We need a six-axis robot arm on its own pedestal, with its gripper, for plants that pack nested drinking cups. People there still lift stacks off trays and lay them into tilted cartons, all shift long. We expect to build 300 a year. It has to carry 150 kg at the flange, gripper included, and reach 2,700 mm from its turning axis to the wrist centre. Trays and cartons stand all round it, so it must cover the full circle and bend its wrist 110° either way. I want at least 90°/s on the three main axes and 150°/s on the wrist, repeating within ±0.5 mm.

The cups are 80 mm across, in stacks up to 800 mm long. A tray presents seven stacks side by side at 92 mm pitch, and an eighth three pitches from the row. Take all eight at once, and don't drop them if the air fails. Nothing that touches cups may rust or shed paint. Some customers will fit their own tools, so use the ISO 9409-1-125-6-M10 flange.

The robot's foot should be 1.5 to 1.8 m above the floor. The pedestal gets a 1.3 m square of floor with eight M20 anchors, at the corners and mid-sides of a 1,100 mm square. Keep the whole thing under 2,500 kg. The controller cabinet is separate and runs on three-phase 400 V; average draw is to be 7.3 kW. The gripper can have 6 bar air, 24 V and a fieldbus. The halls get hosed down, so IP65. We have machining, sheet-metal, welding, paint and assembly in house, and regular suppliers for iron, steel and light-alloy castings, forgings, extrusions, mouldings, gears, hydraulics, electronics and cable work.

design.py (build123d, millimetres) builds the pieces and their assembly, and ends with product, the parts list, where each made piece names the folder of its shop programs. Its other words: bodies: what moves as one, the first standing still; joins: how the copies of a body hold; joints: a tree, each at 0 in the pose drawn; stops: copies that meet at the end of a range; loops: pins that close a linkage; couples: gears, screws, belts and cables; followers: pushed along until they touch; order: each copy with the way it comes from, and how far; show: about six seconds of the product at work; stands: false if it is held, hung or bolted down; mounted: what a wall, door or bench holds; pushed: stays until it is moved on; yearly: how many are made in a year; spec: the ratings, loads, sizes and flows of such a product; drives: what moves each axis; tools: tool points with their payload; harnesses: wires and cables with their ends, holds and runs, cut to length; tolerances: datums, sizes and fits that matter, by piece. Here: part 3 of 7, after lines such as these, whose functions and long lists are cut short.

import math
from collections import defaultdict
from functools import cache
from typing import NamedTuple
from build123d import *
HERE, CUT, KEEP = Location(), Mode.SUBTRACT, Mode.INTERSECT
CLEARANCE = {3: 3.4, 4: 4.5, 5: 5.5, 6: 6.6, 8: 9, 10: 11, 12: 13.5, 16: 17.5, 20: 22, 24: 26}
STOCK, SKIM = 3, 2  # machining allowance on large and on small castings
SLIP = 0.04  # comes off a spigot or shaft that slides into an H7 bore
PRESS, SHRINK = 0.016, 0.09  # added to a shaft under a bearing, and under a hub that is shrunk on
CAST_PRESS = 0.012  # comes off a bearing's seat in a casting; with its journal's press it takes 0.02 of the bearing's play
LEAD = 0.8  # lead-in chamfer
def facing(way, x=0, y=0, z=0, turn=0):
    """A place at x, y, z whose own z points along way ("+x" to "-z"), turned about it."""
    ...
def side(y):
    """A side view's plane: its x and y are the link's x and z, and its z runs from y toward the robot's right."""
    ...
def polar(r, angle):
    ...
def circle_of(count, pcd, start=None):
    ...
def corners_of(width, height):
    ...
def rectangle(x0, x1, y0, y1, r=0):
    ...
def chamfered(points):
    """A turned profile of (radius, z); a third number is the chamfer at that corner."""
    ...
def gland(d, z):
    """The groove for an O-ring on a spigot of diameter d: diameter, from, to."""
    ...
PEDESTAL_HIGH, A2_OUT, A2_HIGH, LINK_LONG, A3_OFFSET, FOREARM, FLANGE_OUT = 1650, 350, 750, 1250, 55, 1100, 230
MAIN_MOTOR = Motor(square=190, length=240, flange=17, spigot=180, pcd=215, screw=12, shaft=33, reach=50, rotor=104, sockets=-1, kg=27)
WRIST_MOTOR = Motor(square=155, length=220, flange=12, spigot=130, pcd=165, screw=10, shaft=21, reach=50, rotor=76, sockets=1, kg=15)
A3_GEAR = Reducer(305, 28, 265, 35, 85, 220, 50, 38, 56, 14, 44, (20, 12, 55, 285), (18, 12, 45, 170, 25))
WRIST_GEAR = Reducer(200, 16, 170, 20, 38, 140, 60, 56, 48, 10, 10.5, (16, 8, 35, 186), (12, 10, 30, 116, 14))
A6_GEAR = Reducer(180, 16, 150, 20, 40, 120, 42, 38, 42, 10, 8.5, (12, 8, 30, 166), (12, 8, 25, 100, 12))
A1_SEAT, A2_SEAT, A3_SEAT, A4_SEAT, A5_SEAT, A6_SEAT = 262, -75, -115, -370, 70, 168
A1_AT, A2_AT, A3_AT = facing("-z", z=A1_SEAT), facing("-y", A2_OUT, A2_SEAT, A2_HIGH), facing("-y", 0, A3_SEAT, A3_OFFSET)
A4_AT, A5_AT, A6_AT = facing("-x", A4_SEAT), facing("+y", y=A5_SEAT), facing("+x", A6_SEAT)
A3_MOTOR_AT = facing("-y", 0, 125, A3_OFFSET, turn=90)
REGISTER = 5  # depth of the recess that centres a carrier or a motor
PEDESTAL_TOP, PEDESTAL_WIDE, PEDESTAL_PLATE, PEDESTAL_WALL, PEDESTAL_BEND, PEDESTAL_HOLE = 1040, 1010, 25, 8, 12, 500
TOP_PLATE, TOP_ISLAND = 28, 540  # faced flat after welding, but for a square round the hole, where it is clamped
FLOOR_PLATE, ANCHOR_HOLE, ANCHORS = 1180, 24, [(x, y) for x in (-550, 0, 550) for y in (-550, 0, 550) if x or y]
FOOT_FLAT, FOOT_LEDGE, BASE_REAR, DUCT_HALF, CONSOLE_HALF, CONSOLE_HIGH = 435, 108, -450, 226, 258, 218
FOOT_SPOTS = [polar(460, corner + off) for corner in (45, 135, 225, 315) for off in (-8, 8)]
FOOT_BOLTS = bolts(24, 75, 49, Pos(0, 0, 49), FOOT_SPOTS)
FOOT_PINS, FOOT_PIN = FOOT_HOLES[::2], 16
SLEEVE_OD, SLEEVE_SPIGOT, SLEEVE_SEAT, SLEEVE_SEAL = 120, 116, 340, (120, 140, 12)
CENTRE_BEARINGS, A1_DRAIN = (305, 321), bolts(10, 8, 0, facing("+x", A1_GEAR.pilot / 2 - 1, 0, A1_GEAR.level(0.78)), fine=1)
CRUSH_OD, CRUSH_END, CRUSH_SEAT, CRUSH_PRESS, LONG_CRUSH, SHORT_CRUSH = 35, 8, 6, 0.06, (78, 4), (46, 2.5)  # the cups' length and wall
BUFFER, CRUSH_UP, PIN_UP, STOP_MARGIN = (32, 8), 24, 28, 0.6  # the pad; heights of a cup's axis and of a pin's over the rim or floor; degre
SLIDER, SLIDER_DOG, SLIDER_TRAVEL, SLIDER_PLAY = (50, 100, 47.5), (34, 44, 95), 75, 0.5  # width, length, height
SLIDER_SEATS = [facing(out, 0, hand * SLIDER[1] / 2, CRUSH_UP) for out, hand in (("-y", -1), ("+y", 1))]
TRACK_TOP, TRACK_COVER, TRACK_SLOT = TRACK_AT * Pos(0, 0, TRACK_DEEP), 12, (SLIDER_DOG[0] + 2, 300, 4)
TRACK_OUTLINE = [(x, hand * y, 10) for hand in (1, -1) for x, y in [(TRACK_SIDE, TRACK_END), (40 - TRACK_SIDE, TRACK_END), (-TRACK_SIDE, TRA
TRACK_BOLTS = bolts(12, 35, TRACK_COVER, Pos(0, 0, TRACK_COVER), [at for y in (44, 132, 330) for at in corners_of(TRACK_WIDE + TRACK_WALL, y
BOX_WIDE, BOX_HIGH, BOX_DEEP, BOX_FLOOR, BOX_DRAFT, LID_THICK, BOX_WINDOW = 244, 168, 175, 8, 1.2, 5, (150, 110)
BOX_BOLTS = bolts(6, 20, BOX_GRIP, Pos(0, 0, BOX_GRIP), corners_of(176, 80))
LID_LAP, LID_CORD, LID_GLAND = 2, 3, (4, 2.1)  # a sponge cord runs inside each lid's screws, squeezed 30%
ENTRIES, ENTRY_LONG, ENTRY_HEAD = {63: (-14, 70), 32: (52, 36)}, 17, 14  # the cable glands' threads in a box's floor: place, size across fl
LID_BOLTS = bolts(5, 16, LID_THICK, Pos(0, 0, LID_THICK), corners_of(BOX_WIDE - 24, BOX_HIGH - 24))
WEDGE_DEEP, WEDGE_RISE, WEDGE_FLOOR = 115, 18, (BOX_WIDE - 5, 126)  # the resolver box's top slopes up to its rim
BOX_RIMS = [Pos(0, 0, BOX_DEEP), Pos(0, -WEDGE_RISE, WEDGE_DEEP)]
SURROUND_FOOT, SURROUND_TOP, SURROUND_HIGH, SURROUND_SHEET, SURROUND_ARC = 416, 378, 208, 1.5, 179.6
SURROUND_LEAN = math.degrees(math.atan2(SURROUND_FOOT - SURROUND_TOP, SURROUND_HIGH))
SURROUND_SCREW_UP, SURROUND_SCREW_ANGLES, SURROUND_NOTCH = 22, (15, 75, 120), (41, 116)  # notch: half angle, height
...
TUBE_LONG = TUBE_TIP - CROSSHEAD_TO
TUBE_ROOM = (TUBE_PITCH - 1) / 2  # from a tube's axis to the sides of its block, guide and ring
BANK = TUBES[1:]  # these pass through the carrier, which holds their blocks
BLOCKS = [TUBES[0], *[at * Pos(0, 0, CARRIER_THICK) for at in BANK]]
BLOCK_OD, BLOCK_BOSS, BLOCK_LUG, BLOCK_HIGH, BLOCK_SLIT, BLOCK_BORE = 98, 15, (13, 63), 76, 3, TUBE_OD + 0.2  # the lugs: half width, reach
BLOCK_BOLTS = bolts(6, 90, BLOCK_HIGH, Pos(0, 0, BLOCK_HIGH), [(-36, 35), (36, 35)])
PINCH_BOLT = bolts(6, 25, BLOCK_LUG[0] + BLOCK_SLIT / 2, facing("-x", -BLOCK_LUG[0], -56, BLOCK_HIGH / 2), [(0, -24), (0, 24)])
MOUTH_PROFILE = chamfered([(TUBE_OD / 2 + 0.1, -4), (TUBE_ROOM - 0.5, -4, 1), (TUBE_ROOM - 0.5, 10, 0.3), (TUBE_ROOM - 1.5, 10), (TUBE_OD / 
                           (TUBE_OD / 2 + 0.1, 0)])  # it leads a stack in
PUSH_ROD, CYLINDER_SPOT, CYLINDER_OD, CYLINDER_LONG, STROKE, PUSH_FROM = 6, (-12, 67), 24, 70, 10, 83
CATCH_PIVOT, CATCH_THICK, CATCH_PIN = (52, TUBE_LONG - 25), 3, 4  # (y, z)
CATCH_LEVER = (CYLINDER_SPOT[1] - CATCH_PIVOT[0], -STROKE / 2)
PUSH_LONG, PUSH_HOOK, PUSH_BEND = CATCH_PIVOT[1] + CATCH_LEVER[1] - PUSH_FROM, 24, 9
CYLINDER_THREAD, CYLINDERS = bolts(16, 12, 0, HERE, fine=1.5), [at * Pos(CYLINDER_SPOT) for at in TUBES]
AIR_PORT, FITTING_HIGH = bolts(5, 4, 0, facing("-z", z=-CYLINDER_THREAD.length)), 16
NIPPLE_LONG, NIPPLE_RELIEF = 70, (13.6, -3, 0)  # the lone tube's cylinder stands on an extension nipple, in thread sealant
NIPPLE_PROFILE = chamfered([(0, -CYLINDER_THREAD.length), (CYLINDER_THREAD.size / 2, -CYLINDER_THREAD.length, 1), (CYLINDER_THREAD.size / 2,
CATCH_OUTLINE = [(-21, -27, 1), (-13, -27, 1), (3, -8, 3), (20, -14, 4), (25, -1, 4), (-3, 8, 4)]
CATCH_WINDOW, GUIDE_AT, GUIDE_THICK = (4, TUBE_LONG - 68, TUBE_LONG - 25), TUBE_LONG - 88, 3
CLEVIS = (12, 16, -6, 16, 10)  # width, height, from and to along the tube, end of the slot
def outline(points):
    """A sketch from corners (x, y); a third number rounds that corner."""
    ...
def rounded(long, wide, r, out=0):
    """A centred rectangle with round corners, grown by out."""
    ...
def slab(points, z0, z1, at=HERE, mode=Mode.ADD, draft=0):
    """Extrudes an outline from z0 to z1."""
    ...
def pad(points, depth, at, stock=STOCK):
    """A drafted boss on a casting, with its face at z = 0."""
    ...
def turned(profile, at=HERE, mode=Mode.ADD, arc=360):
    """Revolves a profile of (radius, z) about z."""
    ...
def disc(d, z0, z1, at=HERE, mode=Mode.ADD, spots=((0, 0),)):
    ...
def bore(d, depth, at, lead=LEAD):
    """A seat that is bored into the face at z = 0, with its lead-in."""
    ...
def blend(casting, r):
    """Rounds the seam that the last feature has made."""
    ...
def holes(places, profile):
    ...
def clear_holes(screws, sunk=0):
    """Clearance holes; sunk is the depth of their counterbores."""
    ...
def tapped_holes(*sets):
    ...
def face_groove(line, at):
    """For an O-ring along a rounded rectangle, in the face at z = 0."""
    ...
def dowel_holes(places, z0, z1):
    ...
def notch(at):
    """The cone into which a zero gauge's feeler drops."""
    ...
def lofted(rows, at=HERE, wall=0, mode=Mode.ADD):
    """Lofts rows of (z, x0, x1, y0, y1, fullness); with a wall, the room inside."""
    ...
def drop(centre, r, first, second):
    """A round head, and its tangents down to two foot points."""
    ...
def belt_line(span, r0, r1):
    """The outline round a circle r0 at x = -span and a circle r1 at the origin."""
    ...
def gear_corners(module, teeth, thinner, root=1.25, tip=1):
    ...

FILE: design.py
# ================================================================ arm housing: A356, hollow sand casting
@cache
def arm_skin():
    with BuildPart() as skin:
        lofted(ARM_ROWS, facing("+x"))
        slab(CASE_OUTLINE, -30, STOCK, CASE_AT)
        turned([(0, -60), (112, -60), (WRIST_FLANGE / 2, -32, 10), (WRIST_FLANGE / 2, STOCK), (0, STOCK)], facing("+x", ARM_FRONT))
        turned([(0, -75), (ARM_DRUM / 2, -75, 14), (ARM_DRUM / 2, A3_SEAT - ARM_SKIRT), (0, A3_SEAT - ARM_SKIRT)], A3_AT)
        blend(skin, 8)
        turned([(0, -STOCK), (132, -STOCK), (142, 45), (0, 45)], A3_MOTOR_AT)
        slab(rectangle(-48, 48, -36, 36, 12), -35, STOCK, LOAD_PAD)
        slab([(-17, -72), (17, -72), *[(y, y * math.tan(math.radians(CLAMP_DIP)), 2) for y in (17, -17)]], -48, 138, CLAMP_PAD * facing("+x"))
        pad(rectangle(-80, 80, -40, 40, 12), 22, JUNCTION_AT)
        pad(rectangle(-14, 14, -22, 22, 6), 20, ARM_TIE, 0)
        for at in ARM_BOSSES:
            turned([(0, -26), (ARM_BOSS / 2 + 2, -26), (ARM_BOSS / 2, 0, 2), (0, 0)], at)
    return skin.part


@cache
def arm_rooms():
    with BuildPart() as hollow:
        lofted(ARM_ROWS, facing("+x"), ARM_WALL)
        slab(rectangle(-300, 300, -300, 300), ARM_REAR + 34, ARM_FRONT - 34, facing("+x"), KEEP)
        disc(ARM_DRUM - 32, -73, 20, A3_AT, CUT)
        disc(262, 0, 36, A3_MOTOR_AT, CUT)
        slab(rectangle(-44, 44, -32, 32, 12), -34, 0, LOAD_PAD, CUT)
        slab(rectangle(-78, 78, -38, 38, 12), -30, 0, JUNCTION_AT, CUT)
        slab(rectangle(-60, 60, -60, 190, 50), -50, 50, CASE_AT)  # openings at the rear, the front and the motor
        disc(WRIST_SPIGOT - 2 * STOCK, -50, 50, facing("+x", ARM_FRONT))
        disc(MAIN_MOTOR.spigot - 20, -50, 50, A3_MOTOR_AT)
    with BuildPart() as chamber:
        pilot = A3_GEAR.pilot / 2 - STOCK
        turned([(0, 110), (159, 110), (157, STOCK), (pilot, STOCK), (pilot, -57, 6), (23, -57), (23, -80), (0, -80)], A3_AT)
    return hollow.part, chamber.part


@cache
def make_arm_housing():
    with BuildPart() as arm:
        add(arm_skin())
        for room in arm_rooms():
            add(room, mode=CUT)
        disc(700, 0, 10, CASE_AT, CUT)
        disc(300, 0, 10, facing("+x", ARM_FRONT), CUT)
        bore(WRIST_SPIGOT, 12, facing("+x", ARM_FRONT))
        disc(A3_GEAR.flange + 5, 0, 10, A3_AT, CUT)
        bore(A3_GEAR.pilot, A3_GEAR.back + 3, A3_AT)
        bore(A3_SEAL[1], A3_SEAL[2] + 1, A3_AT * Pos(0, 0, -57))
        disc(290, -10, 0, A3_MOTOR_AT, CUT)
        bore(MAIN_MOTOR.spigot, REGISTER, A3_MOTOR_AT * facing("-z"))
        for at, x0, x1, half in ((LOAD_PAD, -50, 50, 38), (JUNCTION_AT, -82, 82, 42)):
            slab(rectangle(x0, x1, -half, half), 0, 10, at, CUT)
        for at in ARM_PLUGS:
            disc(SPOT_FACE, 0, 30, at, CUT)
        disc(DOWEL, -DOWEL_DEEP, 0, CASE_AT, CUT, CASE_PINS)
        dowel_holes([A3_SEGMENT_AT * pin for pin in A3_SEGMENT.pins], -23, 1)
        notch(ARM_NOTCH)
        tapped_holes(A3_GEAR.case_bolts.on(A3_AT), MAIN_MOTOR.bolts.on(A3_MOTOR_AT), CASE_BOLTS.on(CASE_AT), WRIST_BOLTS, ARM_CLAMP_BOLTS, LOAD_PAD_BOLTS,
                     JUNCTION_BOLTS.on(JUNCTION_AT), TIE_MOUNT_BOLT.on(ARM_TIE), *A3_SEGMENT.holes(A3_SEGMENT_AT), ARM_BOSS_HOLE.on(*ARM_BOSSES), OIL_WAY.on(*ARM_PLUGS))
    return arm.part

# ================================================================ wrist body: A356 fork, sand-cast
@cache
def body_skin():
    with BuildPart() as skin:
        lofted(BODY_ROWS, facing("+x"))
        slab(CROTCH, STOCK - FORK_HALF, FORK_HALF - STOCK, side(0), CUT)
        slab(CROTCH, -CHANNEL_WIDE / 2, CHANNEL_WIDE / 2, side(0) * Pos(-CHANNEL_BACK, 0, 0), CUT)
        for hand, at in COVERS_AT.items():
            slab(belt_line(BELT_SPAN, *CHEEKS[hand]), FORK_HALF - STOCK - CHEEK_OUT, STOCK, at)
        pad(rectangle(-19, 19, -15, 15, 6), 14, BODY_PAD)
        slab(GAUGE_EAR, -GAUGE.length, STOCK, A5_GAUGE)
    return skin.part


@cache
def body_room():
    with BuildPart() as room:
        pilot, throat = WRIST_GEAR.pilot / 2 - STOCK, QUILL_CARRIER_OD / 2 - STOCK
        turned([(0, 40), (pilot, 40), (pilot, -45), (throat, -45), (throat, -82), (76, -82, 8), (74, -144, 20), (55, -182, 10), (26, -205, 10), (0, -205)], A4_AT)
        slab(CROTCH, -FORK_HALF, FORK_HALF, side(0) * Pos(-CHANNEL_BACK - CHANNEL_WALL, 0, 0), CUT)  # the wall under the buffers
        for hand, at in COVERS_AT.items():  # belt pockets
            slab(belt_line(BELT_SPAN, *(r - CHEEK_RIM - STOCK for r in CHEEKS[hand])), CARTRIDGE_SEAT + STOCK - CHEEK_OUT, 40, at)
        disc(CARTRIDGE_OD - 2 * STOCK, -150, 150, side(0), spots=[(-BELT_SPAN, 0)])
    return room.part


@cache
def make_wrist_body():
    with BuildPart() as body:
        add(body_skin())
        add(body_room(), mode=CUT)
        disc(260, 0, 10, A4_AT, CUT)
        bore(WRIST_GEAR.pilot, QUILL_CARRIER_AT.position.X - A4_SEAT, A4_AT)
        bore(QUILL_CARRIER_OD, 36, QUILL_CARRIER_AT)
        slab(rectangle(-120, 150, -FORK_HALF, FORK_HALF, 11), -150, 150, mode=CUT)  # inner faces of the fork
        for hand, at in COVERS_AT.items():
            slab(rectangle(-340, 130, -130, 130), 0, 10, at, CUT)
            slab(belt_line(BELT_SPAN, *(r - CHEEK_RIM for r in CHEEKS[hand])), CARTRIDGE_SEAT - CHEEK_OUT, 0, at, CUT)
            tapped_holes(cover_bolts(hand).on(at), ROLLER_BOLT.on(at * CHEEK_ROLLER))
        for at in CARTRIDGES_AT:
            bore(CARTRIDGE_OD, CARTRIDGE_LONG + 4, at)
        disc(50, 0, 10, BODY_PAD, CUT)
        disc(22, 0, 10, A5_GAUGE, CUT)
        holes(BODY_POCKETS, rectangle(0, BODY_POCKET / 2, 0, 12))
        for at in BODY_PLUGS:
            disc(SPOT_FACE, 0, 30, at, CUT)
        clear_holes(WRIST_GEAR.carrier_bolts.on(A5_AT))
        tapped_holes(WRIST_GEAR.case_bolts.on(A4_AT), CARTRIDGE_HOLES.on(*CARTRIDGES_AT), QUILL_CARRIER_BOLTS.on(QUILL_CARRIER_AT), A5_BUFFERS, OIL_WAY.on(*BODY_PLUGS), GAUGE.on(A5_GAUGE),
                     HOLDER_BOLTS.on(A4_GAUGE))
    return body.part


def dome(hand, rows, mode=Mode.ADD):
    return loft([Pos(0, 0, z) * belt_line(BELT_SPAN, *(r - inset for r in CHEEKS[hand])) for inset, z in rows], mode=mode)


def seal_line(hand, out=0):
    return belt_line(BELT_SPAN, *(r - COVER_SEAL_IN + out for r in CHEEKS[hand]))


@cache
def make_cheek_cover(hand):
    with BuildPart() as cover:
        dome(hand, COVER_DOME)
        dome(hand, COVER_ROOM, CUT)
        split(bisect_by=Plane.XY)
        slab(seal_line(hand, COVER_GLAND[0] / 2) - seal_line(hand, -COVER_GLAND[0] / 2), 0, COVER_GLAND[1], mode=CUT)
        clear_holes(cover_bolts(hand), sunk=COVER_HIGH)
    return cover.part


# ================================================================ swing housing: ductile iron, sand-cast
@cache
def swing_skin():
    with BuildPart() as skin:
        turned(SWING_PROFILE, facing("+y", turn=180))
        turned(NOSE_PROFILE, facing("+x"))
        blend(skin, 12)
        pad(rectangle(-60, 12, -36, 36, 14), 33, SWING_PADS[0])
        pad(rectangle(-19, 19, -15, 15, 6), 16, SWING_PADS[1])
        slab(rectangle(-20, 8, -14, 14, 6), -18, 0, SWING_NOTCH)
    return skin.part


@cache
def swing_room():
    with BuildPart() as room:
        skirt, pilot = WRIST_GEAR.flange / 2 + 1 - STOCK, WRIST_GEAR.pilot / 2 - STOCK
        turned([(0, -150), (36, -150), (36, -86), (66, -86, 10), (88, 5, 20), (pilot, 30), (pilot, A5_SEAT + STOCK), (skirt, A5_SEAT + STOCK), (skirt, 150), (0, 150)], facing("+y", turn=180))
        skirt, pilot, neck = A6_GEAR.flange / 2 + 1 - STOCK, A6_GEAR.pilot / 2 - STOCK, CARTRIDGE_OD / 2 - STOCK
        turned([(0, 40), (neck, 40), (neck, CARTRIDGE_SEAT + STOCK), (pilot, CARTRIDGE_SEAT + STOCK), (pilot, A6_SEAT + STOCK), (skirt, A6_SEAT + STOCK), (skirt, 230), (0, 230)], facing("+x"))
    return room.part


@cache
def make_swing_housing():
    with BuildPart() as swing:
        add(swing_skin())
        add(swing_room(), mode=CUT)
        slab(rectangle(-150, NOSE_END, -SWING_HALF, SWING_HALF), -150, 150, mode=KEEP)
        bore(WRIST_GEAR.flange + 2, SWING_HALF - A5_SEAT, facing("+y", y=SWING_HALF))
        bore(WRIST_GEAR.pilot, WRIST_GEAR.back + 3, A5_AT)
        bore(TRUNNION_BEARING[1] - CAST_PRESS, TRUNNION_BEARING[2], side(-SWING_HALF))
        bore(TRUNNION_SEAL[1], TRUNNION_SEAL[2] + 1, TRUNNION_SEAL_AT)
        turned(rectangle(NOSE_LAND / 2 - SLIP, COLLAR_OD / 2, -1, NOSE_END - COLLAR_FROM), COLLAR_AT, CUT)  # land for the hose bracket's collar
        bore(A6_GEAR.flange + 2, NOSE_END - A6_SEAT, facing("+x", NOSE_END))
        bore(A6_GEAR.pilot, A6_SEAT - CARTRIDGE_SEAT, A6_AT)
        bore(CARTRIDGE_OD, CARTRIDGE_LONG, A6_CARTRIDGE_AT)
        disc(A6_OIL_WAY[0], -A6_OIL_WAY[1], 0, A6_CARTRIDGE_AT, CUT, A6_OIL_WAYS)
        slab(rectangle(-66, 20, -44, 44), 0, 10, SWING_PADS[0], CUT)
        disc(50, 0, 10, SWING_PADS[1], CUT)
        notch(SWING_NOTCH)
        for at in SWING_PLUGS:
            disc(SPOT_FACE, 0, 30, at, CUT)
        tapped_holes(WRIST_GEAR.case_bolts.on(A5_AT), A6_GEAR.case_bolts.on(A6_AT), CARTRIDGE_BOLTS.on(A6_CARTRIDGE_AT), OIL_WAY.on(*SWING_PLUGS), HOLDER_BOLTS.on(A6_GAUGE))
    return swing.part


# ================================================================ pedestal, surround and boxes
@cache
def make_floor_plate():
    with BuildPart() as plate:
        slab([(x, y, 20) for x, y in corners_of(FLOOR_PLATE, FLOOR_PLATE)], 0, PEDESTAL_PLATE)
        disc(PEDESTAL_HOLE, 0, PEDESTAL_PLATE, mode=CUT)
        disc(ANCHOR_HOLE, 0, PEDESTAL_PLATE, mode=CUT, spots=ANCHORS)
    return plate.part


@cache
def make_pedestal_wall():
    half, inner = PEDESTAL_WIDE / 2, PEDESTAL_WIDE / 2 - PEDESTAL_WALL
    with BuildPart() as wall:
        slab([(0, -half), (half, -half, PEDESTAL_BEND + PEDESTAL_WALL), (half, half, PEDESTAL_BEND + PEDESTAL_WALL), (0, half),
              (0, inner), (inner, inner, PEDESTAL_BEND), (inner, -inner, PEDESTAL_BEND), (0, -inner)], 0, PEDESTAL_HIGH - PEDESTAL_PLATE - TOP_PLATE)
    return wall.part


@cache
def make_pedestal_top():
    with BuildPart() as plate:
        slab([(x, y, 10) for x, y in corners_of(PEDESTAL_TOP, PEDESTAL_TOP)], -TOP_PLATE, 0)
        slab(corners_of(TOP_ISLAND, TOP_ISLAND), 0, SKIM)
        disc(PEDESTAL_HOLE, -TOP_PLATE, SKIM, mode=CUT)  # the manhole, for welding and painting the inside
        disc(FOOT_BOLTS.size, -TOP_PLATE, 0, mode=CUT, spots=FOOT_SPOTS)
        disc(FOOT_PIN - SLIP, -TOP_PLATE, 0, mode=CUT, spots=FOOT_PINS)
    return plate.part


@cache
def make_surround(hand):
    slant = math.hypot(SURROUND_HIGH, SURROUND_FOOT - SURROUND_TOP)

    def strip(start, end, inner, outer):
        up, out = Vector(polar(1, 90 + SURROUND_LEAN)), Vector(polar(1, SURROUND_LEAN))
        return [tuple(Vector(SURROUND_FOOT, FOOT_LEDGE + 1) + up * s + out * t)[:2] for s, t in ((start, inner), (start, outer), (end, outer), (end, inner))]
    with BuildPart() as surround:
        turned(strip(0, slant, -SURROUND_SHEET, 0), Rot(0, 0, 90 * hand - SURROUND_ARC / 2), arc=SURROUND_ARC)
        turned(strip(-1, SURROUND_NOTCH[1], -4, 2), Rot(0, 0, 180 - SURROUND_NOTCH[0]), CUT, 2 * SURROUND_NOTCH[0])
        clear_holes(SURROUND_BOLTS)
    return surround.part


def box_room(wide, high):
    """The wall runs round each screw boss."""
    x, y = wide / 2 - 6, high / 2 - 6
    corner = [(x, y - 16, 8), (x - 16, y - 16, 4), (x - 16, y, 8)]
    return outline([(i * u, j * v, r) for i, j in ((1, 1), (-1, 1), (-1, -1), (1, -1)) for u, v, r in corner[::i * j]])


@cache
def wedge_casting():
    rim = BOX_RIMS[1] * Pos(0, 0, SKIM)
    with BuildPart() as box:
        loft([Pos(0, 0, -SKIM) * rounded(*WEDGE_FLOOR, 12), rim * Pos(0, 0, -8) * rounded(BOX_WIDE, BOX_HIGH, 12, -0.2), rim * rounded(BOX_WIDE, BOX_HIGH, 12)], ruled=True)
        slab(rectangle(-12, 12, -12, 18, 3), -12, 0, BREATHER_AT)  # a level seat for the breather
        loft([Pos(0, -2, BOX_FLOOR) * box_room(WEDGE_FLOOR[0], WEDGE_FLOOR[1] + 4), rim * box_room(BOX_WIDE, BOX_HIGH)], mode=CUT)
    return box.part


@cache
def box_casting(wide, high, deep, window=None, socket_pad=False):
    with BuildPart() as box:
        slab([(x, y, 12) for x, y in corners_of(wide, high)], deep + SKIM, -SKIM, draft=BOX_DRAFT)
        if socket_pad:
            slab(rectangle(SOCKET_FACE - 2 * SKIM, 20 - wide / 2, -SOCKET_PAD_HALF, SOCKET_PAD_HALF, 3), deep + SKIM, SOCKET_PAD_FROM, draft=BOX_DRAFT)
        slab(box_room(wide, high), deep + SKIM, BOX_FLOOR, mode=CUT, draft=BOX_DRAFT)
        if window:
            slab([(x, y, 12) for x, y in corners_of(*window)], BOX_FLOOR, -SKIM, mode=CUT, draft=3)
    return box.part


def finished_box(casting, deep, floor_bolts, *tapped):
    with BuildPart() as box:
        add(casting)
        disc(400, 0, deep, mode=KEEP)
        clear_holes(floor_bolts)
        tapped_holes(*tapped)
    return box.part


def cable_entries():
    for d, (x, _) in ENTRIES.items():
        disc(d + 0.5, 0, BOX_FLOOR, Pos(x, 0, 0), CUT)


@cache
def make_base_box():
    with BuildPart() as box:
        add(finished_box(wedge_casting(), WEDGE_DEEP, BOX_BOLTS, LID_BOLTS.on(BOX_RIMS[1]), VENT.on(BREATHER_AT)._replace(length=14)))
        cable_entries()
    return box.part


@cache
def make_connector_box():
    with BuildPart() as box:
        add(finished_box(box_casting(BOX_WIDE, BOX_HIGH, BOX_DEEP, socket_pad=True), BOX_DEEP, BOX_BOLTS, LID_BOLTS.on(BOX_RIMS[0]), SOCKET_BOLTS.on(MOTOR_SOCKET)))
        cable_entries()
        clear_holes(BOX_EARTH)
        disc(300, 0, 10, MOTOR_SOCKET, CUT)
        slab(rounded(*MOTOR_WINDOW), -SOCKET_WALL, 0, MOTOR_SOCKET, CUT)
        for at in (TOOL_SOCKET, AIR_UNION):
            disc(PANEL_THREAD[0], -SOCKET_WALL, 0, at, CUT)
    return box.part


@cache
def make_valve_box():
    return finished_box(box_casting(*VALVE_BOX, VALVE_WINDOW), VALVE_BOX[2], VALVE_BOX_BOLTS, VALVE_LID_BOLTS, TERMINAL_BOLTS, VENT.on(*VENTS))


def lid_seal_line(wide, high, out=0):
    """Along the middle of a box's rim, and inside its screws."""
    x, y, step, r = wide / 2 - 3 + out, high / 2 - 3 + out, 15.5, 7
    corner = [(x, y - step, r + out), (x - step, y - step, r - out), (x - step, y, r + out)]
    return outline([(i * u, j * v, r) for i, j in ((1, 1), (-1, 1), (-1, -1), (1, -1)) for u, v, r in corner[::i * j]])


def lid_plate(wide, high, screws):
    slab([(x, y, 12 + LID_LAP) for x, y in corners_of(wide + 2 * LID_LAP, high + 2 * LID_LAP)], 0, LID_THICK)
    slab(lid_seal_line(wide, high, LID_GLAND[0] / 2) - lid_seal_line(wide, high, -LID_GLAND[0] / 2), 0, LID_GLAND[1], mode=CUT)
    clear_holes(screws)


@cache
def make_connector_lid():
    with BuildPart() as lid:
        lid_plate(BOX_WIDE, BOX_HIGH, LID_BOLTS)
    return lid.part


@cache
def make_resolver_lid():
    with BuildPart() as lid:
        lid_plate(BOX_WIDE, BOX_HIGH, LID_BOLTS)
        slab(rounded(*MOTOR_WINDOW), -LID_THICK, 0, DATA_SOCKET, CUT)
        tapped_holes(SOCKET_BOLTS.on(DATA_SOCKET))
        disc(STANDOFF_SEAT[0], 0, STANDOFF_SEAT[1], Pos(BOARD_SHIFT, 0, 0), CUT, BOARD_HOLES)
    return lid.part


@cache
def make_valve_lid():
    with BuildPart() as lid:
        lid_plate(*VALVE_BOX[:2], VALVE_LID_BOLTS.on(Pos(0, 0, -VALVE_BOX[2])))
    return lid.part


@cache
def make_resolver_board():
    with BuildPart() as board:
        slab(corners_of(*BOARD[:2]), 0, BOARD[2])
        disc(3.2, 0, BOARD[2], mode=CUT, spots=BOARD_HOLES)
    return board.part


# ================================================================ turned pieces of the axes
def grooves(*rings):
    for d, z0, z1 in rings:
        turned(rectangle(d / 2, d / 2 + 6, z0, z1), mode=CUT)


def spline_teeth(d):
    return round(d / SPLINE_MODULE) - 2


def spline_corners(d, hole=False):
    """An involute spline of outside diameter d, or the hole that it slides into."""
    return gear_corners(SPLINE_MODULE, spline_teeth(d), *((-SPLINE_PLAY, 0.8, 1.1) if hole else (0,)))


def spline_hole(d, z0, z1):
    slab(spline_corners(d, hole=True), z0, z1, mode=CUT)


def spline_mouth(d, z):
    """The cone that leads a shaft into a spline that it enters blind."""
    r = d / 2 + 1.5
    turned([(0, z - r), (r, z), (0, z)], mode=CUT)


def plain_turned(profile, *rings):
    with BuildPart() as piece:
        turned(profile)
        grooves(*rings)
    return piece.part


@cache
def make_cable_sleeve():
    return plain_turned(SLEEVE_PROFILE, circlip_groove(SLEEVE_OD, CENTRE_BEARINGS[0] - SLEEVE_SEAT, -1))


@cache
def make_stop_pin(high):
    return plain_turned(stop_profile(high))


@cache
def make_crush_cup(long, wall):
    return plain_turned(crush_profile(long, wall))


@cache
def make_stop_slider():
    with BuildPart() as slider:
        for wide, long, high in (SLIDER, SLIDER_DOG):
            slab(corners_of(wide, long), 0, high)
        for at in SLIDER_SEATS:
            bore(CRUSH_OD, CRUSH_SEAT, at)
    return slider.part


@cache
def make_track_cover():
    with BuildPart() as cover:
        slab(TRACK_OUTLINE, 0, TRACK_COVER)
        slab(rounded(*TRACK_SLOT), 0, TRACK_COVER, mode=CUT)
        clear_holes(TRACK_BOLTS)
    return cover.part


@cache
def make_bumper():
    d, high = BUMPER
    return plain_turned([(0, -BUMPER_STUD.length), (BUMPER_STUD.size / 2, -BUMPER_STUD.length), (BUMPER_STUD.size / 2, 0), (d / 2, 0), (d / 2, high, 2), (0, high)])


@cache
def make_buffer_pad():
    with BuildPart() as buffer:
        disc(BUFFER[0], 0, BUFFER[1])
    return buffer.part


@cache
def segment_outline(s):
    """A strip on the rim. Behind a single head its back runs down along a tangent."""
    x, y, _ = (s.seats[0] * Pos(SEGMENT_HEAD - CRUSH_UP, 0, 0)).position
    back, top, nose = s.rim + SEGMENT_THICK, math.hypot(x, y), math.degrees(math.atan2(y, x))
    with BuildLine() as line:
        CenterArc((0, 0), s.rim, 0, s.angle)
        Line((s.rim, 0), (x, y))
        if s.angle in s.heads:
            CenterArc((0, 0), top, nose, s.angle - 2 * nose)
            Line(polar(top, s.angle - nose), polar(s.rim, s.angle))
        else:
            foot = SEGMENT_SHOULDER + math.degrees(math.acos(back / top))
            CenterArc((0, 0), top, nose, SEGMENT_SHOULDER - nose)
            Line(polar(top, SEGMENT_SHOULDER), polar(back, foot))
            CenterArc((0, 0), back, foot, s.angle - foot)
            Line(polar(back, s.angle), polar(s.rim, s.angle))
    return Face(line.wire())


@cache
def make_stop_segment(s):
    with BuildPart() as segment:
        slab(segment_outline(s), 0, SEGMENT_WIDE)
        for screws in (s.head_bolts, s.bolts)[:1 + bool(s.screws)]:
            clear_holes(screws, sunk=SEGMENT_HEAD)
        dowel_holes(s.pins, -1, SEGMENT_HEAD + 4)
        for at in s.seats:
            bore(CRUSH_OD, CRUSH_SEAT, at)
    return segment.part


@cache
def make_bearing_cartridge():
    with BuildPart() as cartridge:
        turned(CARTRIDGE_PROFILE)
        grooves(gland(CARTRIDGE_OD, CARTRIDGE_RING_AT))
        clear_holes(CARTRIDGE_BOLTS)
    return cartridge.part


def key_place(z):
    return facing("+x", 10 - KEY[2], 0, z)


@cache
def make_cross_shaft():
    with BuildPart() as shaft:
        turned(SHAFT_PROFILE)
        for z in KEYS_AT:
            slab([(x, y, KEY[0] / 2) for x, y in corners_of(*KEY[:2])], 0, KEY[0], key_place(z), CUT)
        tapped_holes(SHAFT_BOLTS)
    return shaft.part


@cache
def make_quill_carrier():
    with BuildPart() as carrier:
        turned(QUILL_CARRIER_PROFILE)
        clear_holes(QUILL_CARRIER_BOLTS)
        disc(A4_OIL_WAY, -40, 20, mode=CUT, spots=A4_OIL_WAYS)
    return carrier.part


@cache
def make_bevel_hub():
    with BuildPart() as hub:
        turned(BEVEL_HUB_PROFILE)
        for hand in (-1, 1):
            slab(rectangle(hand * BEVEL_FLATS / 2, hand * 40, -20, 20), *BEVEL_FLAT_SPAN, mode=CUT)
        spline_hole(QUILLS["A5"][0], *HUB_SPLINES["bevel hub"])
    return hub.part


@cache
def make_pulley_hub():
    with BuildPart() as hub:
        turned(PULLEY_HUB_PROFILE)
        spline_hole(QUILLS["A5"][0], *HUB_SPLINES["pulley hub"])
    return hub.part


@cache
def make_coupling_sleeve():
    with BuildPart() as sleeve:
        turned(COUPLING_PROFILE)
        spline_hole(WRIST_MOTOR.shaft, *HUB_SPLINES["coupling"])
        disc(QUILL_PIN[0], -20, 20, facing("+x", z=COUPLING_PIN), CUT)
    return sleeve.part


def spline_reliefs(axis):
    return [(od - 4.5 * SPLINE_MODULE - 0.25, z, z + SPLINE_RELIEF) for od, z in zip(QUILL_TIPS[axis], (QUILL_SPLINE, QUILL_LONG[axis] - QUILL_SPLINE - SPLINE_RELIEF))]


def splined_end(axis, front):
    d, tip = QUILL_TIPS[axis][front], facing("-z", z=QUILL_LONG[axis]) if front else HERE
    slab(spline_corners(d), 0, QUILL_SPLINE, tip)
    turned([(d / 2 - SPLINE_LEAD, 0), (d / 2 + 1, 0), (d / 2 + 1, SPLINE_LEAD + 1)], tip, CUT)  # lead-in
    grooves(spline_reliefs(axis)[front])


def shaft_body(axis):
    """The profile between a shaft's splines, or from its spigot on."""
    od, hollow = QUILLS[axis][:2]
    r, end = (od if hollow else A6_SHAFT_BODY) / 2, QUILL_LONG[axis] - QUILL_SPLINE
    if axis not in QUILL_JOINTS:
        return [(0, QUILL_SPLINE), (r, QUILL_SPLINE), (r, end), (0, end)]
    spigot, start = sum(QUILL_JOINTS[axis]) / 2, QUILL_STUB - QUILL_LAP
    return chamfered([(0, start), (spigot, start, LEAD), (spigot, QUILL_STUB), (r, QUILL_STUB), (r, end), (0, end)])


def shaft_socket(axis):
    r, floor = QUILL_JOINTS[axis][0] / 2, QUILL_STUB - QUILL_LAP - 1
    return [(r + LEAD, QUILL_STUB), (r, QUILL_STUB - LEAD), (r, floor), (0, floor)]


@cache
def make_drive_shaft(axis):
    with BuildPart() as shaft:
        turned(shaft_body(axis))
        splined_end(axis, front=True)
        if axis not in QUILL_JOINTS:
            splined_end(axis, front=False)
        if hollow := QUILLS[axis][1]:
            disc(hollow, 0, QUILL_LONG[axis], mode=CUT)
    return shaft.part

@cache
def make_shaft_end(axis):
    od, hollow = QUILLS[axis][:2]
    with BuildPart() as stub:
        disc(od, QUILL_SPLINE, QUILL_STUB)
        splined_end(axis, front=False)
        turned([(0, QUILL_STUB), *shaft_socket(axis)], mode=CUT)
        if hollow:
            disc(hollow, 0, QUILL_STUB, mode=CUT)
        else:
            disc(QUILL_PIN[0], -20, 20, facing("+x", z=QUILL_PIN[1]), CUT)
    return stub.part


@cache
def make_shaft_steady():
    return plain_turned(STEADY_PROFILE, gland(QUILLS["A5"][1], STEADY_RING_AT))


@cache
def make_case_hub(kind):
    with BuildPart() as hub:
        turned(HUB_PROFILES[kind])
        grooves(circlip_groove(*HUB_CLIPS[kind]))
        spline_hole(QUILLS["A4"][0] if kind == "A4 hub" else WRIST_MOTOR.shaft, *HUB_SPLINES[kind])
    return hub.part


@cache
def case_casting():
    middle = (WEB_FROM + WEB_TO) / 2
    with BuildPart() as case:
        for end in (-STOCK, CASE_LONG + STOCK):
            slab(CASE_OUTLINE, middle, end, draft=1.2)
        for end, floor in ((-STOCK, WEB_FROM - 1), (CASE_LONG + STOCK, WEB_TO)):  # rooms for the two belts
            slab(rectangle(-76, 76, -MOTOR_PITCH - 76, MOTOR_PITCH + 76, 70), end, floor, mode=CUT, draft=2)
        turned([(0, -2), (15, -2), (14, SKIM), (0, SKIM)], CASE_ROLLERS[1])
    return case.part


@cache
def make_gear_case():
    with BuildPart() as case:
        add(case_casting())
        disc(700, 0, CASE_LONG, mode=KEEP)
        for y, number in CASE_BEARINGS:
            _, od, wide = BEARINGS[number]
            bore(od - CAST_PRESS, wide + 1, facing("-z", 0, y, WEB_FROM - 1))
            bore(od - CAST_PRESS, wide, Pos(0, y, WEB_TO))
            disc(od - 6, 0, CASE_LONG, mode=CUT, spots=[(0, y)])
        clear_holes(CASE_BOLTS)
        holes(CASE_ROLLERS, rectangle(0, ROLLER_SEAT / 2, 0, 15))
        holes(CASE_PORTS, rectangle(0, SPOT_FACE / 2, 0, 5))
        tapped_holes(CASE_ROLLER_HOLES, PORT_WAY.on(*CASE_PORTS))
        for joint in (facing("-z"), Pos(0, 0, CASE_LONG)):
            face_groove(CASE_SEAL, joint)
        disc(DOWEL, 0, DOWEL_DEEP, mode=CUT, spots=CASE_PINS[:1])
        slab(PIN_SLOT, 0, DOWEL_DEEP, PIN_SLOT_AT, CUT)
        disc(DOWEL, CASE_LONG - DOWEL_DEEP, CASE_LONG, mode=CUT, spots=CASE_PINS)
    return case.part


@cache
def make_motor_plate():
    with BuildPart() as plate:
        slab(CASE_OUTLINE, CASE_LONG, CASE_LONG + MOTOR_PLATE)
        for y in (-MOTOR_PITCH, 0, MOTOR_PITCH):
            bore(WRIST_MOTOR.spigot, MOTOR_PLATE if y else REGISTER, Pos(0, y, CASE_LONG + MOTOR_PLATE))
        disc(HUB_SUPPORT[0], CASE_LONG, CASE_LONG + MOTOR_PLATE, mode=CUT)
        bore(BEARINGS["6810"][1], HUB_SUPPORT[1], facing("-z", z=CASE_LONG))
        clear_holes(CASE_BOLTS)
        disc(DOWEL, CASE_LONG, CASE_LONG + MOTOR_PLATE, mode=CUT, spots=CASE_PINS[:1])
        slab(PIN_SLOT, CASE_LONG, CASE_LONG + MOTOR_PLATE, PIN_SLOT_AT, CUT)
        tapped_holes(WRIST_MOTOR.bolts.on(*[CASE_AT.inverse() * at for at in WRIST_MOTORS_AT]))
    return plate.part


@cache
def input_casting():
    return plain_turned(INPUT_CASTING)


@cache
def make_input_housing():
    with BuildPart() as housing:
        add(input_casting())
        turned([*INPUT_REAR_CUT, (140, 26), (140, -20), (70, -20)], mode=CUT)
        turned(rectangle(INPUT_NECK[0] / 2, 140, *INPUT_NECK[1:]), mode=CUT)
        turned([(0, INPUT_LONG + 10), (120, INPUT_LONG + 10), (120, INPUT_TURNED), (WRIST_OD / 2, INPUT_TURNED), (WRIST_OD / 2, INPUT_LONG), *INPUT_FRONT_CUT, (0, INPUT_BACK - 6)], mode=CUT)
        disc(168, INPUT_BACK - 6, INPUT_BACK, mode=CUT)  # seat of the carrier screws
        clear_holes(WRIST_BOLTS.on(facing("+x", ARM_FRONT).inverse()))
        clear_holes(A4_CARRIER_BOLTS.on(facing("-z", z=INPUT_FLOOR + WRIST_GEAR.face)))
        notch(INPUT_NOTCH)
    return housing.part


@cache
def make_bearing_spacer():
    return plain_turned(INPUT_SPACER_PROFILE)


@cache
def make_tool_flange():
    with BuildPart() as flange:
        turned(FLANGE_PROFILE)
        clear_holes(A6_GEAR.carrier_bolts.on(Pos(0, 0, A6_SEAT - FLANGE_OUT)), sunk=12)
        tapped_holes(FLANGE_BOLTS)
        disc(10, -12, 0, mode=CUT, spots=[FLANGE_PIN])
        notch(FLANGE_NOTCH)
    return flange.part


@cache
def make_zero_post():
    with BuildPart() as post:
        turned(POST_PROFILE)
        notch(Pos(0, 0, POST_HIGH))
    return post.part


@cache
def make_gauge_holder():
    with BuildPart() as holder:
        slab(HOLDER_OUTLINE, -GAUGE.length, 0)
        clear_holes(HOLDER_BOLTS)
        tapped_holes(GAUGE)
    return holder.part


# ================================================================ counterbalance
@cache
def make_pivot_block():
    _, seat, wide = BEARINGS["22210"]
    with BuildPart() as block:
        slab([(x, y, 12) for x, y in corners_of(PIVOT_BLOCK, PIVOT_BLOCK)], -PIVOT_REAR, PIVOT_FRONT)
        bore(BARREL_OD, PIVOT_FRONT - BARREL_FROM, Pos(0, 0, PIVOT_FRONT))
        for way, hand in (("+x", 1), ("-x", -1)):
            bore(seat - PRESS, wide, facing(way, hand * PIVOT_BLOCK / 2))
        disc(PIVOT_THROAT, -PIVOT_BLOCK / 2, PIVOT_BLOCK / 2, facing("+x"), CUT)
        disc(5, -PIVOT_REAR, PIVOT_FRONT, mode=CUT)  # breather; the air passes the pin between the two bearings
        tapped_holes(TIE_BOLTS)
    return block.part


@cache
def make_cylinder_head():
    with BuildPart() as head:
        slab(HEAD_OUTLINE, 0, HEAD_THICK)
        for (d, depth), start in zip(HEAD_STEPS, [0] + [depth for _, depth in HEAD_STEPS]):
            bore(d, depth - start, facing("-z", z=start))
        disc(ROD_LAND, 0, HEAD_THICK, mode=CUT)
        disc(*ROD_GLAND, mode=CUT)
        bore(*ROD_WIPER[1:], Pos(0, 0, HEAD_THICK))
        disc(CLEARANCE[12], 0, HEAD_THICK, mode=CUT, spots=TIE_SPOTS)
        disc(VESSEL_STUD.size, 0, 15, mode=CUT, spots=VESSEL_SPOTS)
        disc(VESSEL_STUD.size - VESSEL_STUD.pitch, 0, 28, mode=CUT, spots=VESSEL_SPOTS)
        for at in GALLERIES:  # oil ways from the bore to the two vessels
            disc(GALLERY_PLUG.size - GALLERY_PLUG.pitch, -GALLERY_DEEP, 1, at, CUT)
            disc(GALLERY_SEAT[0], 0, GALLERY_SEAT[1] + 1, at, CUT)
        for at in FILL_PORTS:
            disc(GALLERY_PLUG.size - GALLERY_PLUG.pitch - 1, -FILL_DEEP, 0, at, CUT)
        tapped_holes(GALLERY_PLUG.on(*GALLERIES, *FILL_PORTS), HOOD_BOLTS.on(Pos(0, 0, -HEAD_FROM)))
    return head.part


@cache
def make_barrel():
    return plain_turned(BARREL_PROFILE, gland(BARREL_OD, BARREL_RING_AT))


@cache
def make_piston_rod():
    return plain_turned(ROD_PROFILE, *ROD_RELIEFS, gland(ROD_BUSH[0], ROD_RING_AT))


@cache
def make_piston():
    with BuildPart() as piston:
        turned(PISTON_PROFILE)
        grooves(PISTON_GROOVE)
        disc(SPANNER_HOLE, -PISTON_LONG, SPANNER_HOLE - PISTON_LONG, mode=CUT, spots=SPANNER_SPOTS)
    return piston.part


@cache
def make_pivot_spacer():
    return plain_turned(SPACER_PROFILE)


@cache
def make_pivot_pin():
    with BuildPart() as pin:
        turned(PIVOT_PIN_PROFILE)
        grooves(circlip_groove(BEARINGS["22210"][0], -PIVOT_PIN_LONG, -1))
        clear_holes(PIVOT_PIN_BOLTS)
    return pin.part


@cache
def make_eye_pin():
    d, cross = GREASE_WAY
    with BuildPart() as pin:
        turned(EYE_PIN_PROFILE)
        clear_holes(EYE_PIN_BOLTS)
        tapped_holes(NIPPLE)
        disc(NIPPLE.size - NIPPLE.pitch, cross.position.Z - d, 0, mode=CUT)  # the grease reaches the bearing on the pin's unloaded side
        disc(d, 0, EYE_SEAT, cross, CUT)
    return pin.part


@cache
def make_rod_eye():
    with BuildPart() as eye:
        slab(drop((0, 0), EYE_OD / 2, (-22, -EYE_NECK), (22, -EYE_NECK)), -EYE_WIDE / 2, EYE_WIDE / 2)
        bore(BEARINGS["5008"][1] - SLIP, EYE_WIDE, Pos(0, 0, EYE_WIDE / 2))
        tapped_holes(EYE_THREAD)
    return eye.part


def hood_body(wall, front):
    """It slopes down to the pivot."""
    flank = outline([(y, front + wall) for y in HOOD_MOUTH] + HOOD_SIDE)
    with BuildPart() as body:
        slab(Face(flank.outer_wire().offset_2d(-wall)) if wall else flank, wall - HOOD_HALF, HOOD_HALF - wall, facing("+x"))
        fillet([edge for face in body.faces().filter_by(Axis.X) for edge in face.edges() if edge.center().Z < front - 1], HOOD_EDGE - wall)
    return body.part


@cache
def make_hood():
    with BuildPart() as hood:
        add(hood_body(0, HOOD_FRONT))
        add(hood_body(HOOD_WALL, HOOD_FRONT), mode=CUT)
        disc(HOOD_HOLE, -130, 130, facing("+x"), CUT)
        clear_holes(HOOD_BOLTS)
    return hood.part


# ================================================================ tool hose rail and bracket
@cache
def make_rail_foot():
    with BuildPart() as foot:
        slab(RAIL_FOOT, LOAD_PAD.position.Z, LOAD_PAD.position.Z + LOAD_PAD_BOLTS.grip)
        clear_holes(LOAD_PAD_BOLTS)
        clear_holes(BLOCK_FOOT_BOLTS.on(*RAIL_BLOCKS[:2]))
    return foot.part


@cache
def make_interface_plate():
    with BuildPart() as plate:
        slab(INTERFACE_OUTLINE, 0, INTERFACE_THICK)
        clear_holes(JUNCTION_BOLTS)
        disc(LOW_CLAMP_BOLTS.size, -INTERFACE_THICK, 0, LOW_CLAMP, CUT, BIG_CLAMP_SPOTS)
    return plate.part


@cache
def make_rail(long):
    return plain_turned(rectangle(RAIL / 2 - RAIL_WALL, RAIL / 2, 0, long))


@cache
def make_rail_block():
    wide, long, below, above = RAIL_BLOCK
    with BuildPart() as block:
        slab(corners_of(wide, long), -below, above)
        disc(RAIL + 0.1, -long, long, side(0), CUT)
        disc(8, -10, 10, BLOCK_SET_SCREW, CUT)
        tapped_holes(BLOCK_FOOT_BOLTS, HOLDER_STUD.on(Pos(0, 0, above)))
    return block.part


def collar_gap(reach):
    return rectangle(-reach, 15 - COLLAR_BORE / 2, -COLLAR_GAP / 2, COLLAR_GAP / 2, 9)


@cache
def collar_outline():
    with BuildSketch() as sketch:
        Circle(COLLAR_OD / 2)
        for (reach, half), hand in ((COLLAR_EAR, -1), (COLLAR_PAD, 1)):
            with Locations((hand * reach / 2, 0)):
                RectangleRounded(reach, 2 * half, 3)
        fillet([corner for corner in sketch.vertices() if abs(math.hypot(corner.X, corner.Y) - COLLAR_OD / 2) < 0.01], 11)
    return sketch.face()


@cache
def make_bracket_collar():
    with BuildPart() as collar:
        slab(collar_outline(), 0, COLLAR_LONG)
        disc(COLLAR_BORE, 0, COLLAR_LONG, mode=CUT)
        bore(NOSE_LAND, NOSE_END - COLLAR_FROM, facing("-z"))
        slab(collar_gap(COLLAR_JAW[0]), 0, COLLAR_LONG, mode=CUT)
        slab(collar_gap(COLLAR_EAR[0] + 15), COLLAR_JAW[1], COLLAR_LONG, mode=CUT)
        slab(rectangle(-COLLAR_EAR[0], 0, -COLLAR_SLIT / 2, COLLAR_SLIT / 2), 0, COLLAR_LONG, mode=CUT)
        clear_holes(COLLAR_BOLT._replace(grip=COLLAR_EAR[1]))
        tapped_holes(COLLAR_BOLT, SOCKET_FOOT_BOLTS.on(COLLAR_AT.inverse() * PAD_AT))
    return collar.part


@cache
def make_torque_arm():
    with BuildPart() as arm:
        slab(TORQUE_OUTLINE, 0, TORQUE_ARM)
        clear_holes(SOCKET_FOOT_BOLTS)
        clear_holes(TORQUE_BOLT)
    return arm.part


@cache
def make_rod_socket():
    with BuildPart() as socket:
        slab(SOCKET_OUTLINE, -COLLAR_PAD[1], COLLAR_PAD[1], side(0))
        disc(RAIL + 0.1, 0, BRACKET_SEAT, ROD_SEAT, CUT)
        disc(BRACKET_PIN[0], -COLLAR_PAD[1], COLLAR_PAD[1], ROD_SEAT * BRACKET_PINS[0], CUT)
        clear_holes(SOCKET_FOOT_BOLTS, sunk=60)
    return socket.part


@cache
def make_bracket_rod():
    with BuildPart() as rod:
        disc(RAIL, 0, BRACKET_LONG)
        for at in BRACKET_PINS:
            disc(BRACKET_PIN[0], -RAIL, RAIL, at, CUT)
    return rod.part


@cache
def make_cross_block():
    half = CROSS_BLOCK[0] / 2
    with BuildPart() as block:
        slab(rectangle(half - CROSS_BLOCK[1], half, -half, half), -half, half)
        disc(RAIL + 0.1, -half, half, mode=CUT)
        disc(RAIL + 0.1, -half, half, facing("-y", -CROSS_APART), CUT)
        disc(8, -10, 10, CROSS_SET_SCREW, CUT)
        disc(BRACKET_PIN[0], -half, half, facing("+y"), CUT)
    return block.part


# ================================================================ gripper
@cache
def make_adapter():
    with BuildPart() as adapter:
        turned(ADAPTER_PROFILE)
        clear_holes(FLANGE_BOLTS)
        tapped_holes(NECK_BOLTS)
        slab(ADAPTER_SLOT, 0, SPACER_FROM, Pos(FLANGE_PIN), CUT)
        disc(DOWEL, 0, SPACER_FROM, mode=CUT, spots=NECK_PINS)
    return adapter.part


@cache
def make_feed_rotor():
    with BuildPart() as rotor:
        turned(NECK_PROFILE)
        for at in ROTOR_PORTS.values():
            disc(16, -30, 0, at)
        clear_holes(NECK_BOLTS)
        disc(DOWEL, SPACER_FROM, SPACER_FROM + DOWEL_DEEP, mode=CUT, spots=NECK_PINS[:1])
        slab(PIN_SLOT, SPACER_FROM, SPACER_FROM + DOWEL_DEEP, NECK_SLOT_AT, CUT)
        disc(DOWEL, SPACER_TO - DOWEL_DEEP, SPACER_TO, mode=CUT, spots=NECK_PINS)
    return rotor.part


@cache
def make_feed_stator():
    """Its bearings, seals and brushes are drawn as one with it"""
    arm = STATOR_AT.inverse() * PAD_AT
    with BuildPart() as stator:
        turned(chamfered([(NECK_TRACK / 2 + 0.1, STATOR_FROM), (NECK_OD / 2, STATOR_FROM, 2), (NECK_OD / 2, STATOR_TO, 2), (NECK_TRACK / 2 + 0.1, STATOR_TO)]))
        disc(24, -28, 0, arm * Pos(TORQUE_REACH, 0, 0))
        for at in STATOR_PORTS.values():
            disc(16, -16, 0, at)
        slab(corners_of(80, 80), 0, 10, BRUSH_AT, CUT)
        tapped_holes(TORQUE_BOLT.on(arm), BRUSH_BOLTS.on(BRUSH_AT))
    return stator.part


@cache
def make_brush_housing():
    with BuildPart() as housing:
        slab(rounded(60, 50, 5), 0, BRUSH_BOLTS.grip, BRUSH_AT, draft=3)
        clear_holes(BRUSH_BOLTS.on(BRUSH_AT))
    return housing.part


@cache
def make_head_disc():
    with BuildPart() as head:
        disc(DISC_OD, SPACER_TO, RIB_TOP)
        clear_holes(NECK_BOLTS, sunk=4)
        clear_holes(RIB_TOP_BOLTS.on(*RIBS), sunk=9)
        disc(DOWEL, SPACER_TO, RIB_TOP, mode=CUT, spots=NECK_PINS[:1] + RIB_PINS)
        slab(PIN_SLOT, SPACER_TO, RIB_TOP, NECK_SLOT_AT, CUT)
    return head.part


@cache
def make_rib():
    with BuildPart() as rib:
        slab(RIB_OUTLINE, -RIB_THICK / 2, RIB_THICK / 2, facing("+x"))
        slab(RIB_WINDOW, -RIB_THICK, RIB_THICK, facing("+x"), CUT)
        disc(DOWEL, RIB_TOP, RIB_TOP + DOWEL_DEEP, Pos(0, RIB_PIN, 0), CUT)
        tapped_holes(RIB_TOP_BOLTS, RIB_FOOT_BOLTS, RIB_WEB_BOLTS, TIE_MOUNT_BOLT.on(RIB_TIE))
    return rib.part


@cache
def make_gusset():
    with BuildPart() as gusset:
        slab(GUSSET_OUTLINE, -FRAME_PLATE / 2, FRAME_PLATE / 2, facing("+x"))
        tapped_holes(GUSSET_FOOT_BOLTS, GUSSET_WEB_BOLTS)
    return gusset.part

@cache
def make_web():
    with BuildPart() as web:
        slab(WEB_OUTLINE, 0, FRAME_PLATE, side(WEB_Y + FRAME_PLATE))
        for window in WEB_WINDOWS:
            slab(window, 0, FRAME_PLATE, side(WEB_Y + FRAME_PLATE), CUT)
        clear_holes(RIB_WEB_BOLTS.on(*RIBS), sunk=8)
        clear_holes(GUSSET_WEB_BOLTS.on(*GUSSETS), sunk=8)
        clear_holes(BRACE_WEB_BOLT.on(BRACE_AT))
        tapped_holes(WEB_FOOT_BOLTS, VALVE_BOX_BOLTS.on(VALVE_BOX_AT), TIE_MOUNT_BOLT.on(*WEB_TIES.values())._replace(length=16))
    return web.part


@cache
def make_crosshead():
    with BuildPart() as crosshead:
        slab(CROSSHEAD, CROSSHEAD_FROM, CROSSHEAD_TO)
        clear_holes(RIB_FOOT_BOLTS.on(*RIBS), sunk=9)
        clear_holes(GUSSET_FOOT_BOLTS.on(*GUSSETS), sunk=8)
        clear_holes(WEB_FOOT_BOLTS, sunk=8)
        disc(DOWEL, CROSSHEAD_FROM, CROSSHEAD_TO, mode=CUT, spots=CARRIER_PINS)
        tapped_holes(BLOCK_BOLTS.on(BLOCKS[0]), CARRIER_BOLTS, CYLINDER_THREAD.on(*CYLINDERS))
    return crosshead.part


@cache
def make_bank_carrier():
    with BuildPart() as carrier:
        slab(CARRIER, -CARRIER_THICK, 0, CARRIER_FACE)
        holes(BANK, rectangle(0, TUBE_OD / 2 + 0.5, 0, CARRIER_THICK))
        holes(CYLINDERS[1:], rectangle(0, CYLINDER_OD / 2 + 1, 0, CARRIER_THICK))
        disc(DOWEL, -CARRIER_THICK, 0, CARRIER_FACE, CUT, CARRIER_PINS[:1])
        slab(PIN_SLOT, -CARRIER_THICK, 0, CARRIER_FACE * Pos(CARRIER_PINS[1]), CUT)
        clear_holes(CARRIER_BOLTS, sunk=CARRIER_THICK)
        clear_holes(BRACE_FOOT_BOLT.on(BRACE_AT), sunk=CARRIER_THICK)
        tapped_holes(BLOCK_BOLTS.on(*BLOCKS[1:])._replace(length=BLOCK_HIGH + CARRIER_THICK), END_PLATE_BOLTS)
    return carrier.part


@cache
def make_end_plate():
    with BuildPart() as plate:
        slab(END_PLATE, 0, FRAME_PLATE, END_PLATE_AT)
        clear_holes(END_PLATE_BOLTS, sunk=8)
    return plate.part


@cache
def make_carrier_brace():
    with BuildPart() as brace:
        slab(BRACE_OUTLINE, -FRAME_PLATE / 2, FRAME_PLATE / 2, facing("+x"))
        tapped_holes(BRACE_WEB_BOLT, BRACE_FOOT_BOLT)
    return brace.part


@cache
def block_outline():
    """A ring, flat toward its neighbours, with two screw bosses in front and the clamping lugs behind."""
    half, reach = BLOCK_LUG
    with BuildSketch() as sketch:
        Circle(BLOCK_OD / 2)
        with Locations(*[(at.position.X, at.position.Y) for at in BLOCK_BOLTS.places]):
            Circle(BLOCK_BOSS / 2)
        with Locations((0, -reach / 2)):
            RectangleRounded(2 * half, reach, 2)
        Rectangle(2 * TUBE_ROOM, 3 * reach, mode=KEEP)
        fillet([corner for corner in sketch.vertices() if abs(math.hypot(corner.X, corner.Y) - BLOCK_OD / 2) < 0.01], 3)
    return sketch.face()


@cache
def make_tube_block():
    with BuildPart() as block:
        slab(block_outline(), 0, BLOCK_HIGH)
        disc(BLOCK_BORE, 0, BLOCK_HIGH, mode=CUT)
        slab(rectangle(-BLOCK_SLIT / 2, BLOCK_SLIT / 2, -BLOCK_LUG[1], 0), 0, BLOCK_HIGH, mode=CUT)
        clear_holes(BLOCK_BOLTS)
        clear_holes(PINCH_BOLT._replace(grip=PINCH_BOLT.grip - BLOCK_SLIT))
        tapped_holes(PINCH_BOLT)
    return block.part


@cache
def make_extension_nipple():
    with BuildPart() as nipple:
        add(plain_turned(NIPPLE_PROFILE, NIPPLE_RELIEF))
        disc(AIR_PORT.size - AIR_PORT.pitch, -CYLINDER_THREAD.length, NIPPLE_LONG, mode=CUT)
        tapped_holes(AIR_PORT, CYLINDER_THREAD.on(Pos(0, 0, NIPPLE_LONG)))
    return nipple.part


@cache
def make_cup_tube():
    wide, start, end = CATCH_WINDOW
    with BuildPart() as tube:
        turned(rectangle(TUBE_OD / 2 - TUBE_WALL, TUBE_OD / 2, 0, TUBE_LONG))
        slab(rectangle(-wide / 2, wide / 2, start, end, wide / 2), -TUBE_OD, 0, side(0), CUT)
    return tube.part


@cache
def make_mouth_ring():
    return plain_turned(MOUTH_PROFILE)


@cache
def make_rod_guide():
    with BuildPart() as guide:
        slab(belt_line(math.hypot(*CYLINDER_SPOT), 8, TUBE_ROOM), 0, GUIDE_THICK, Rot(0, 0, math.degrees(math.atan2(-CYLINDER_SPOT[1], -CYLINDER_SPOT[0]))))
        disc(TUBE_OD + 0.2, 0, GUIDE_THICK, mode=CUT)
        disc(PUSH_ROD + 0.4, 0, GUIDE_THICK, mode=CUT, spots=[CYLINDER_SPOT])
    return guide.part


@cache
def make_clevis():
    wide, high, start, end, slot = CLEVIS
    foot = TUBE_OD / 2 - CATCH_PIVOT[0]
    with BuildPart() as clevis:
        slab(rectangle(-wide / 2, wide / 2, foot, foot + high), start, end)
        slab(rectangle(-CATCH_WINDOW[0] / 2, CATCH_WINDOW[0] / 2, -20, 20), start, slot, mode=CUT)
        disc(CATCH_PIN, -wide, wide, facing("+x"), CUT)
    return clevis.part


@cache
def make_catch():
    with BuildPart() as catch:
        slab(CATCH_OUTLINE, -CATCH_THICK / 2, CATCH_THICK / 2)
        disc(CATCH_PIN + 0.25, -CATCH_THICK, CATCH_THICK, mode=CUT)
        slab(rectangle(11.5, 19.5, -3.15, 3.15, 3.15), -CATCH_THICK, CATCH_THICK, Rot(0, 0, math.degrees(math.atan2(CATCH_LEVER[1], CATCH_LEVER[0]))), CUT)
    return catch.part


@cache
def make_push_rod(long):
    with BuildPart() as rod:
        with BuildLine():
            FilletPolyline((0, 0, 0), (0, 0, long), (PUSH_HOOK, 0, long), radius=PUSH_BEND)
        with BuildSketch():
            Circle(PUSH_ROD / 2)
        sweep()
    return rod.part


# ================================================================ bought: servomotors
@cache
def make_motor_housing(m):
    body, end = m.square - 6, 45 - m.length
    with BuildPart() as housing:
        slab([(x, y, 20) for x, y in corners_of(body, body)], end, -m.flange)
        for angle in (45, 135, 225, 315):  # channels for the screws
            slab(rectangle(m.pcd / 2 - 14, m.pcd, -60, 60, 30), end, -m.flange, Rot(0, 0, angle), CUT)
        slab([(x, y, 16) for x, y in corners_of(m.square, m.square)], -m.flange, 0)
        turned(chamfered([(0, 0), (m.spigot / 2 - SLIP, 0), (m.spigot / 2 - SLIP, 4, 0.8), (0, 4)]))
        disc(m.square - 30, end, -m.flange - 8, mode=CUT)
        disc(m.shaft + 8.1, end, 5, mode=CUT)
        slab(rectangle(body / 2 - 2, body / 2 + 37, -42, 42, 5), end + 2, end + 38)  # power and resolver sockets
        for k in (0, 1):
            disc(23, -14, 0, m.socket(k))
        clear_holes(m.bolts)
    return housing.part


@cache
def make_motor_stator(m):
    outer, inner, front, rear = m.square / 2 - 15, m.rotor / 2 + 1, -m.flange - 26, 100 - m.length
    return plain_turned([(inner, rear), (inner + 3, rear), (inner + 3, rear - 14, 5), (outer - 5, rear - 14, 5), (outer - 5, rear), (outer, rear),
                         (outer, front), (outer - 5, front), (outer - 5, front + 14, 5), (inner + 3, front + 14, 5), (inner + 3, front), (inner, front)])


@cache
def make_motor_rotor(m):
    journal, front, rear = m.shaft / 2 + 4, -m.flange - 26, 100 - m.length
    with BuildPart() as rotor:
        turned([(0, 8 - m.length), (10, 8 - m.length), (10, 45.2 - m.length), (journal, 45.2 - m.length), (journal, rear), (m.rotor / 2, rear), (m.rotor / 2, front), (journal + 5, front),
                (journal + 5, -m.flange - 8.2), (journal, -m.flange - 8.2), (journal, 8), (0, 8)])
        slab(spline_corners(m.shaft), 8, m.reach)
        if m is MAIN_MOTOR:
            disc(*GEAR_PILOT)
            tapped_holes(GEAR_BOLT)
    return rotor.part


@cache
def make_motor_brake(m):
    z, outer, inner = 45 - m.length, m.square / 2 - 22, m.shaft / 2 + 4.5
    return plain_turned([(inner, z), (outer, z), (outer, z + 22), (outer - 8, z + 22), (outer - 8, z + 29), (outer, z + 29), (outer, z + 35), (inner, z + 35)])


@cache
def make_motor_resolver(m):
    return plain_turned(rectangle(10.5, 27, 11 - m.length, 33 - m.length))


@cache
def make_motor_cap(m):
    r, z = m.square / 2 - 10, -m.length
    with BuildPart() as cap:
        turned([(0, z), (r - 18, z, 10), (r - 12, z + 30, 3), (r, z + 30, 3), (r, z + 45), (10.05, z + 45), (10.05, z + 33), (r - 24, z + 33), (r - 26, z + 5), (0, z + 5)])
        disc(8, z + 25, z + 31, spots=circle_of(4, 2 * r - 12))
    return cap.part


# ================================================================ bought: cycloidal reducers
def race(g):
    """Outer radius of the main bearings, and radius of the pin circle."""
    return g.hub / 2 + 0.3 * (g.pilot - g.hub), g.hub / 2 + 0.2 * (g.pilot - g.hub)


def crank_size(g):
    return round(0.17 * (g.hub - g.bore))
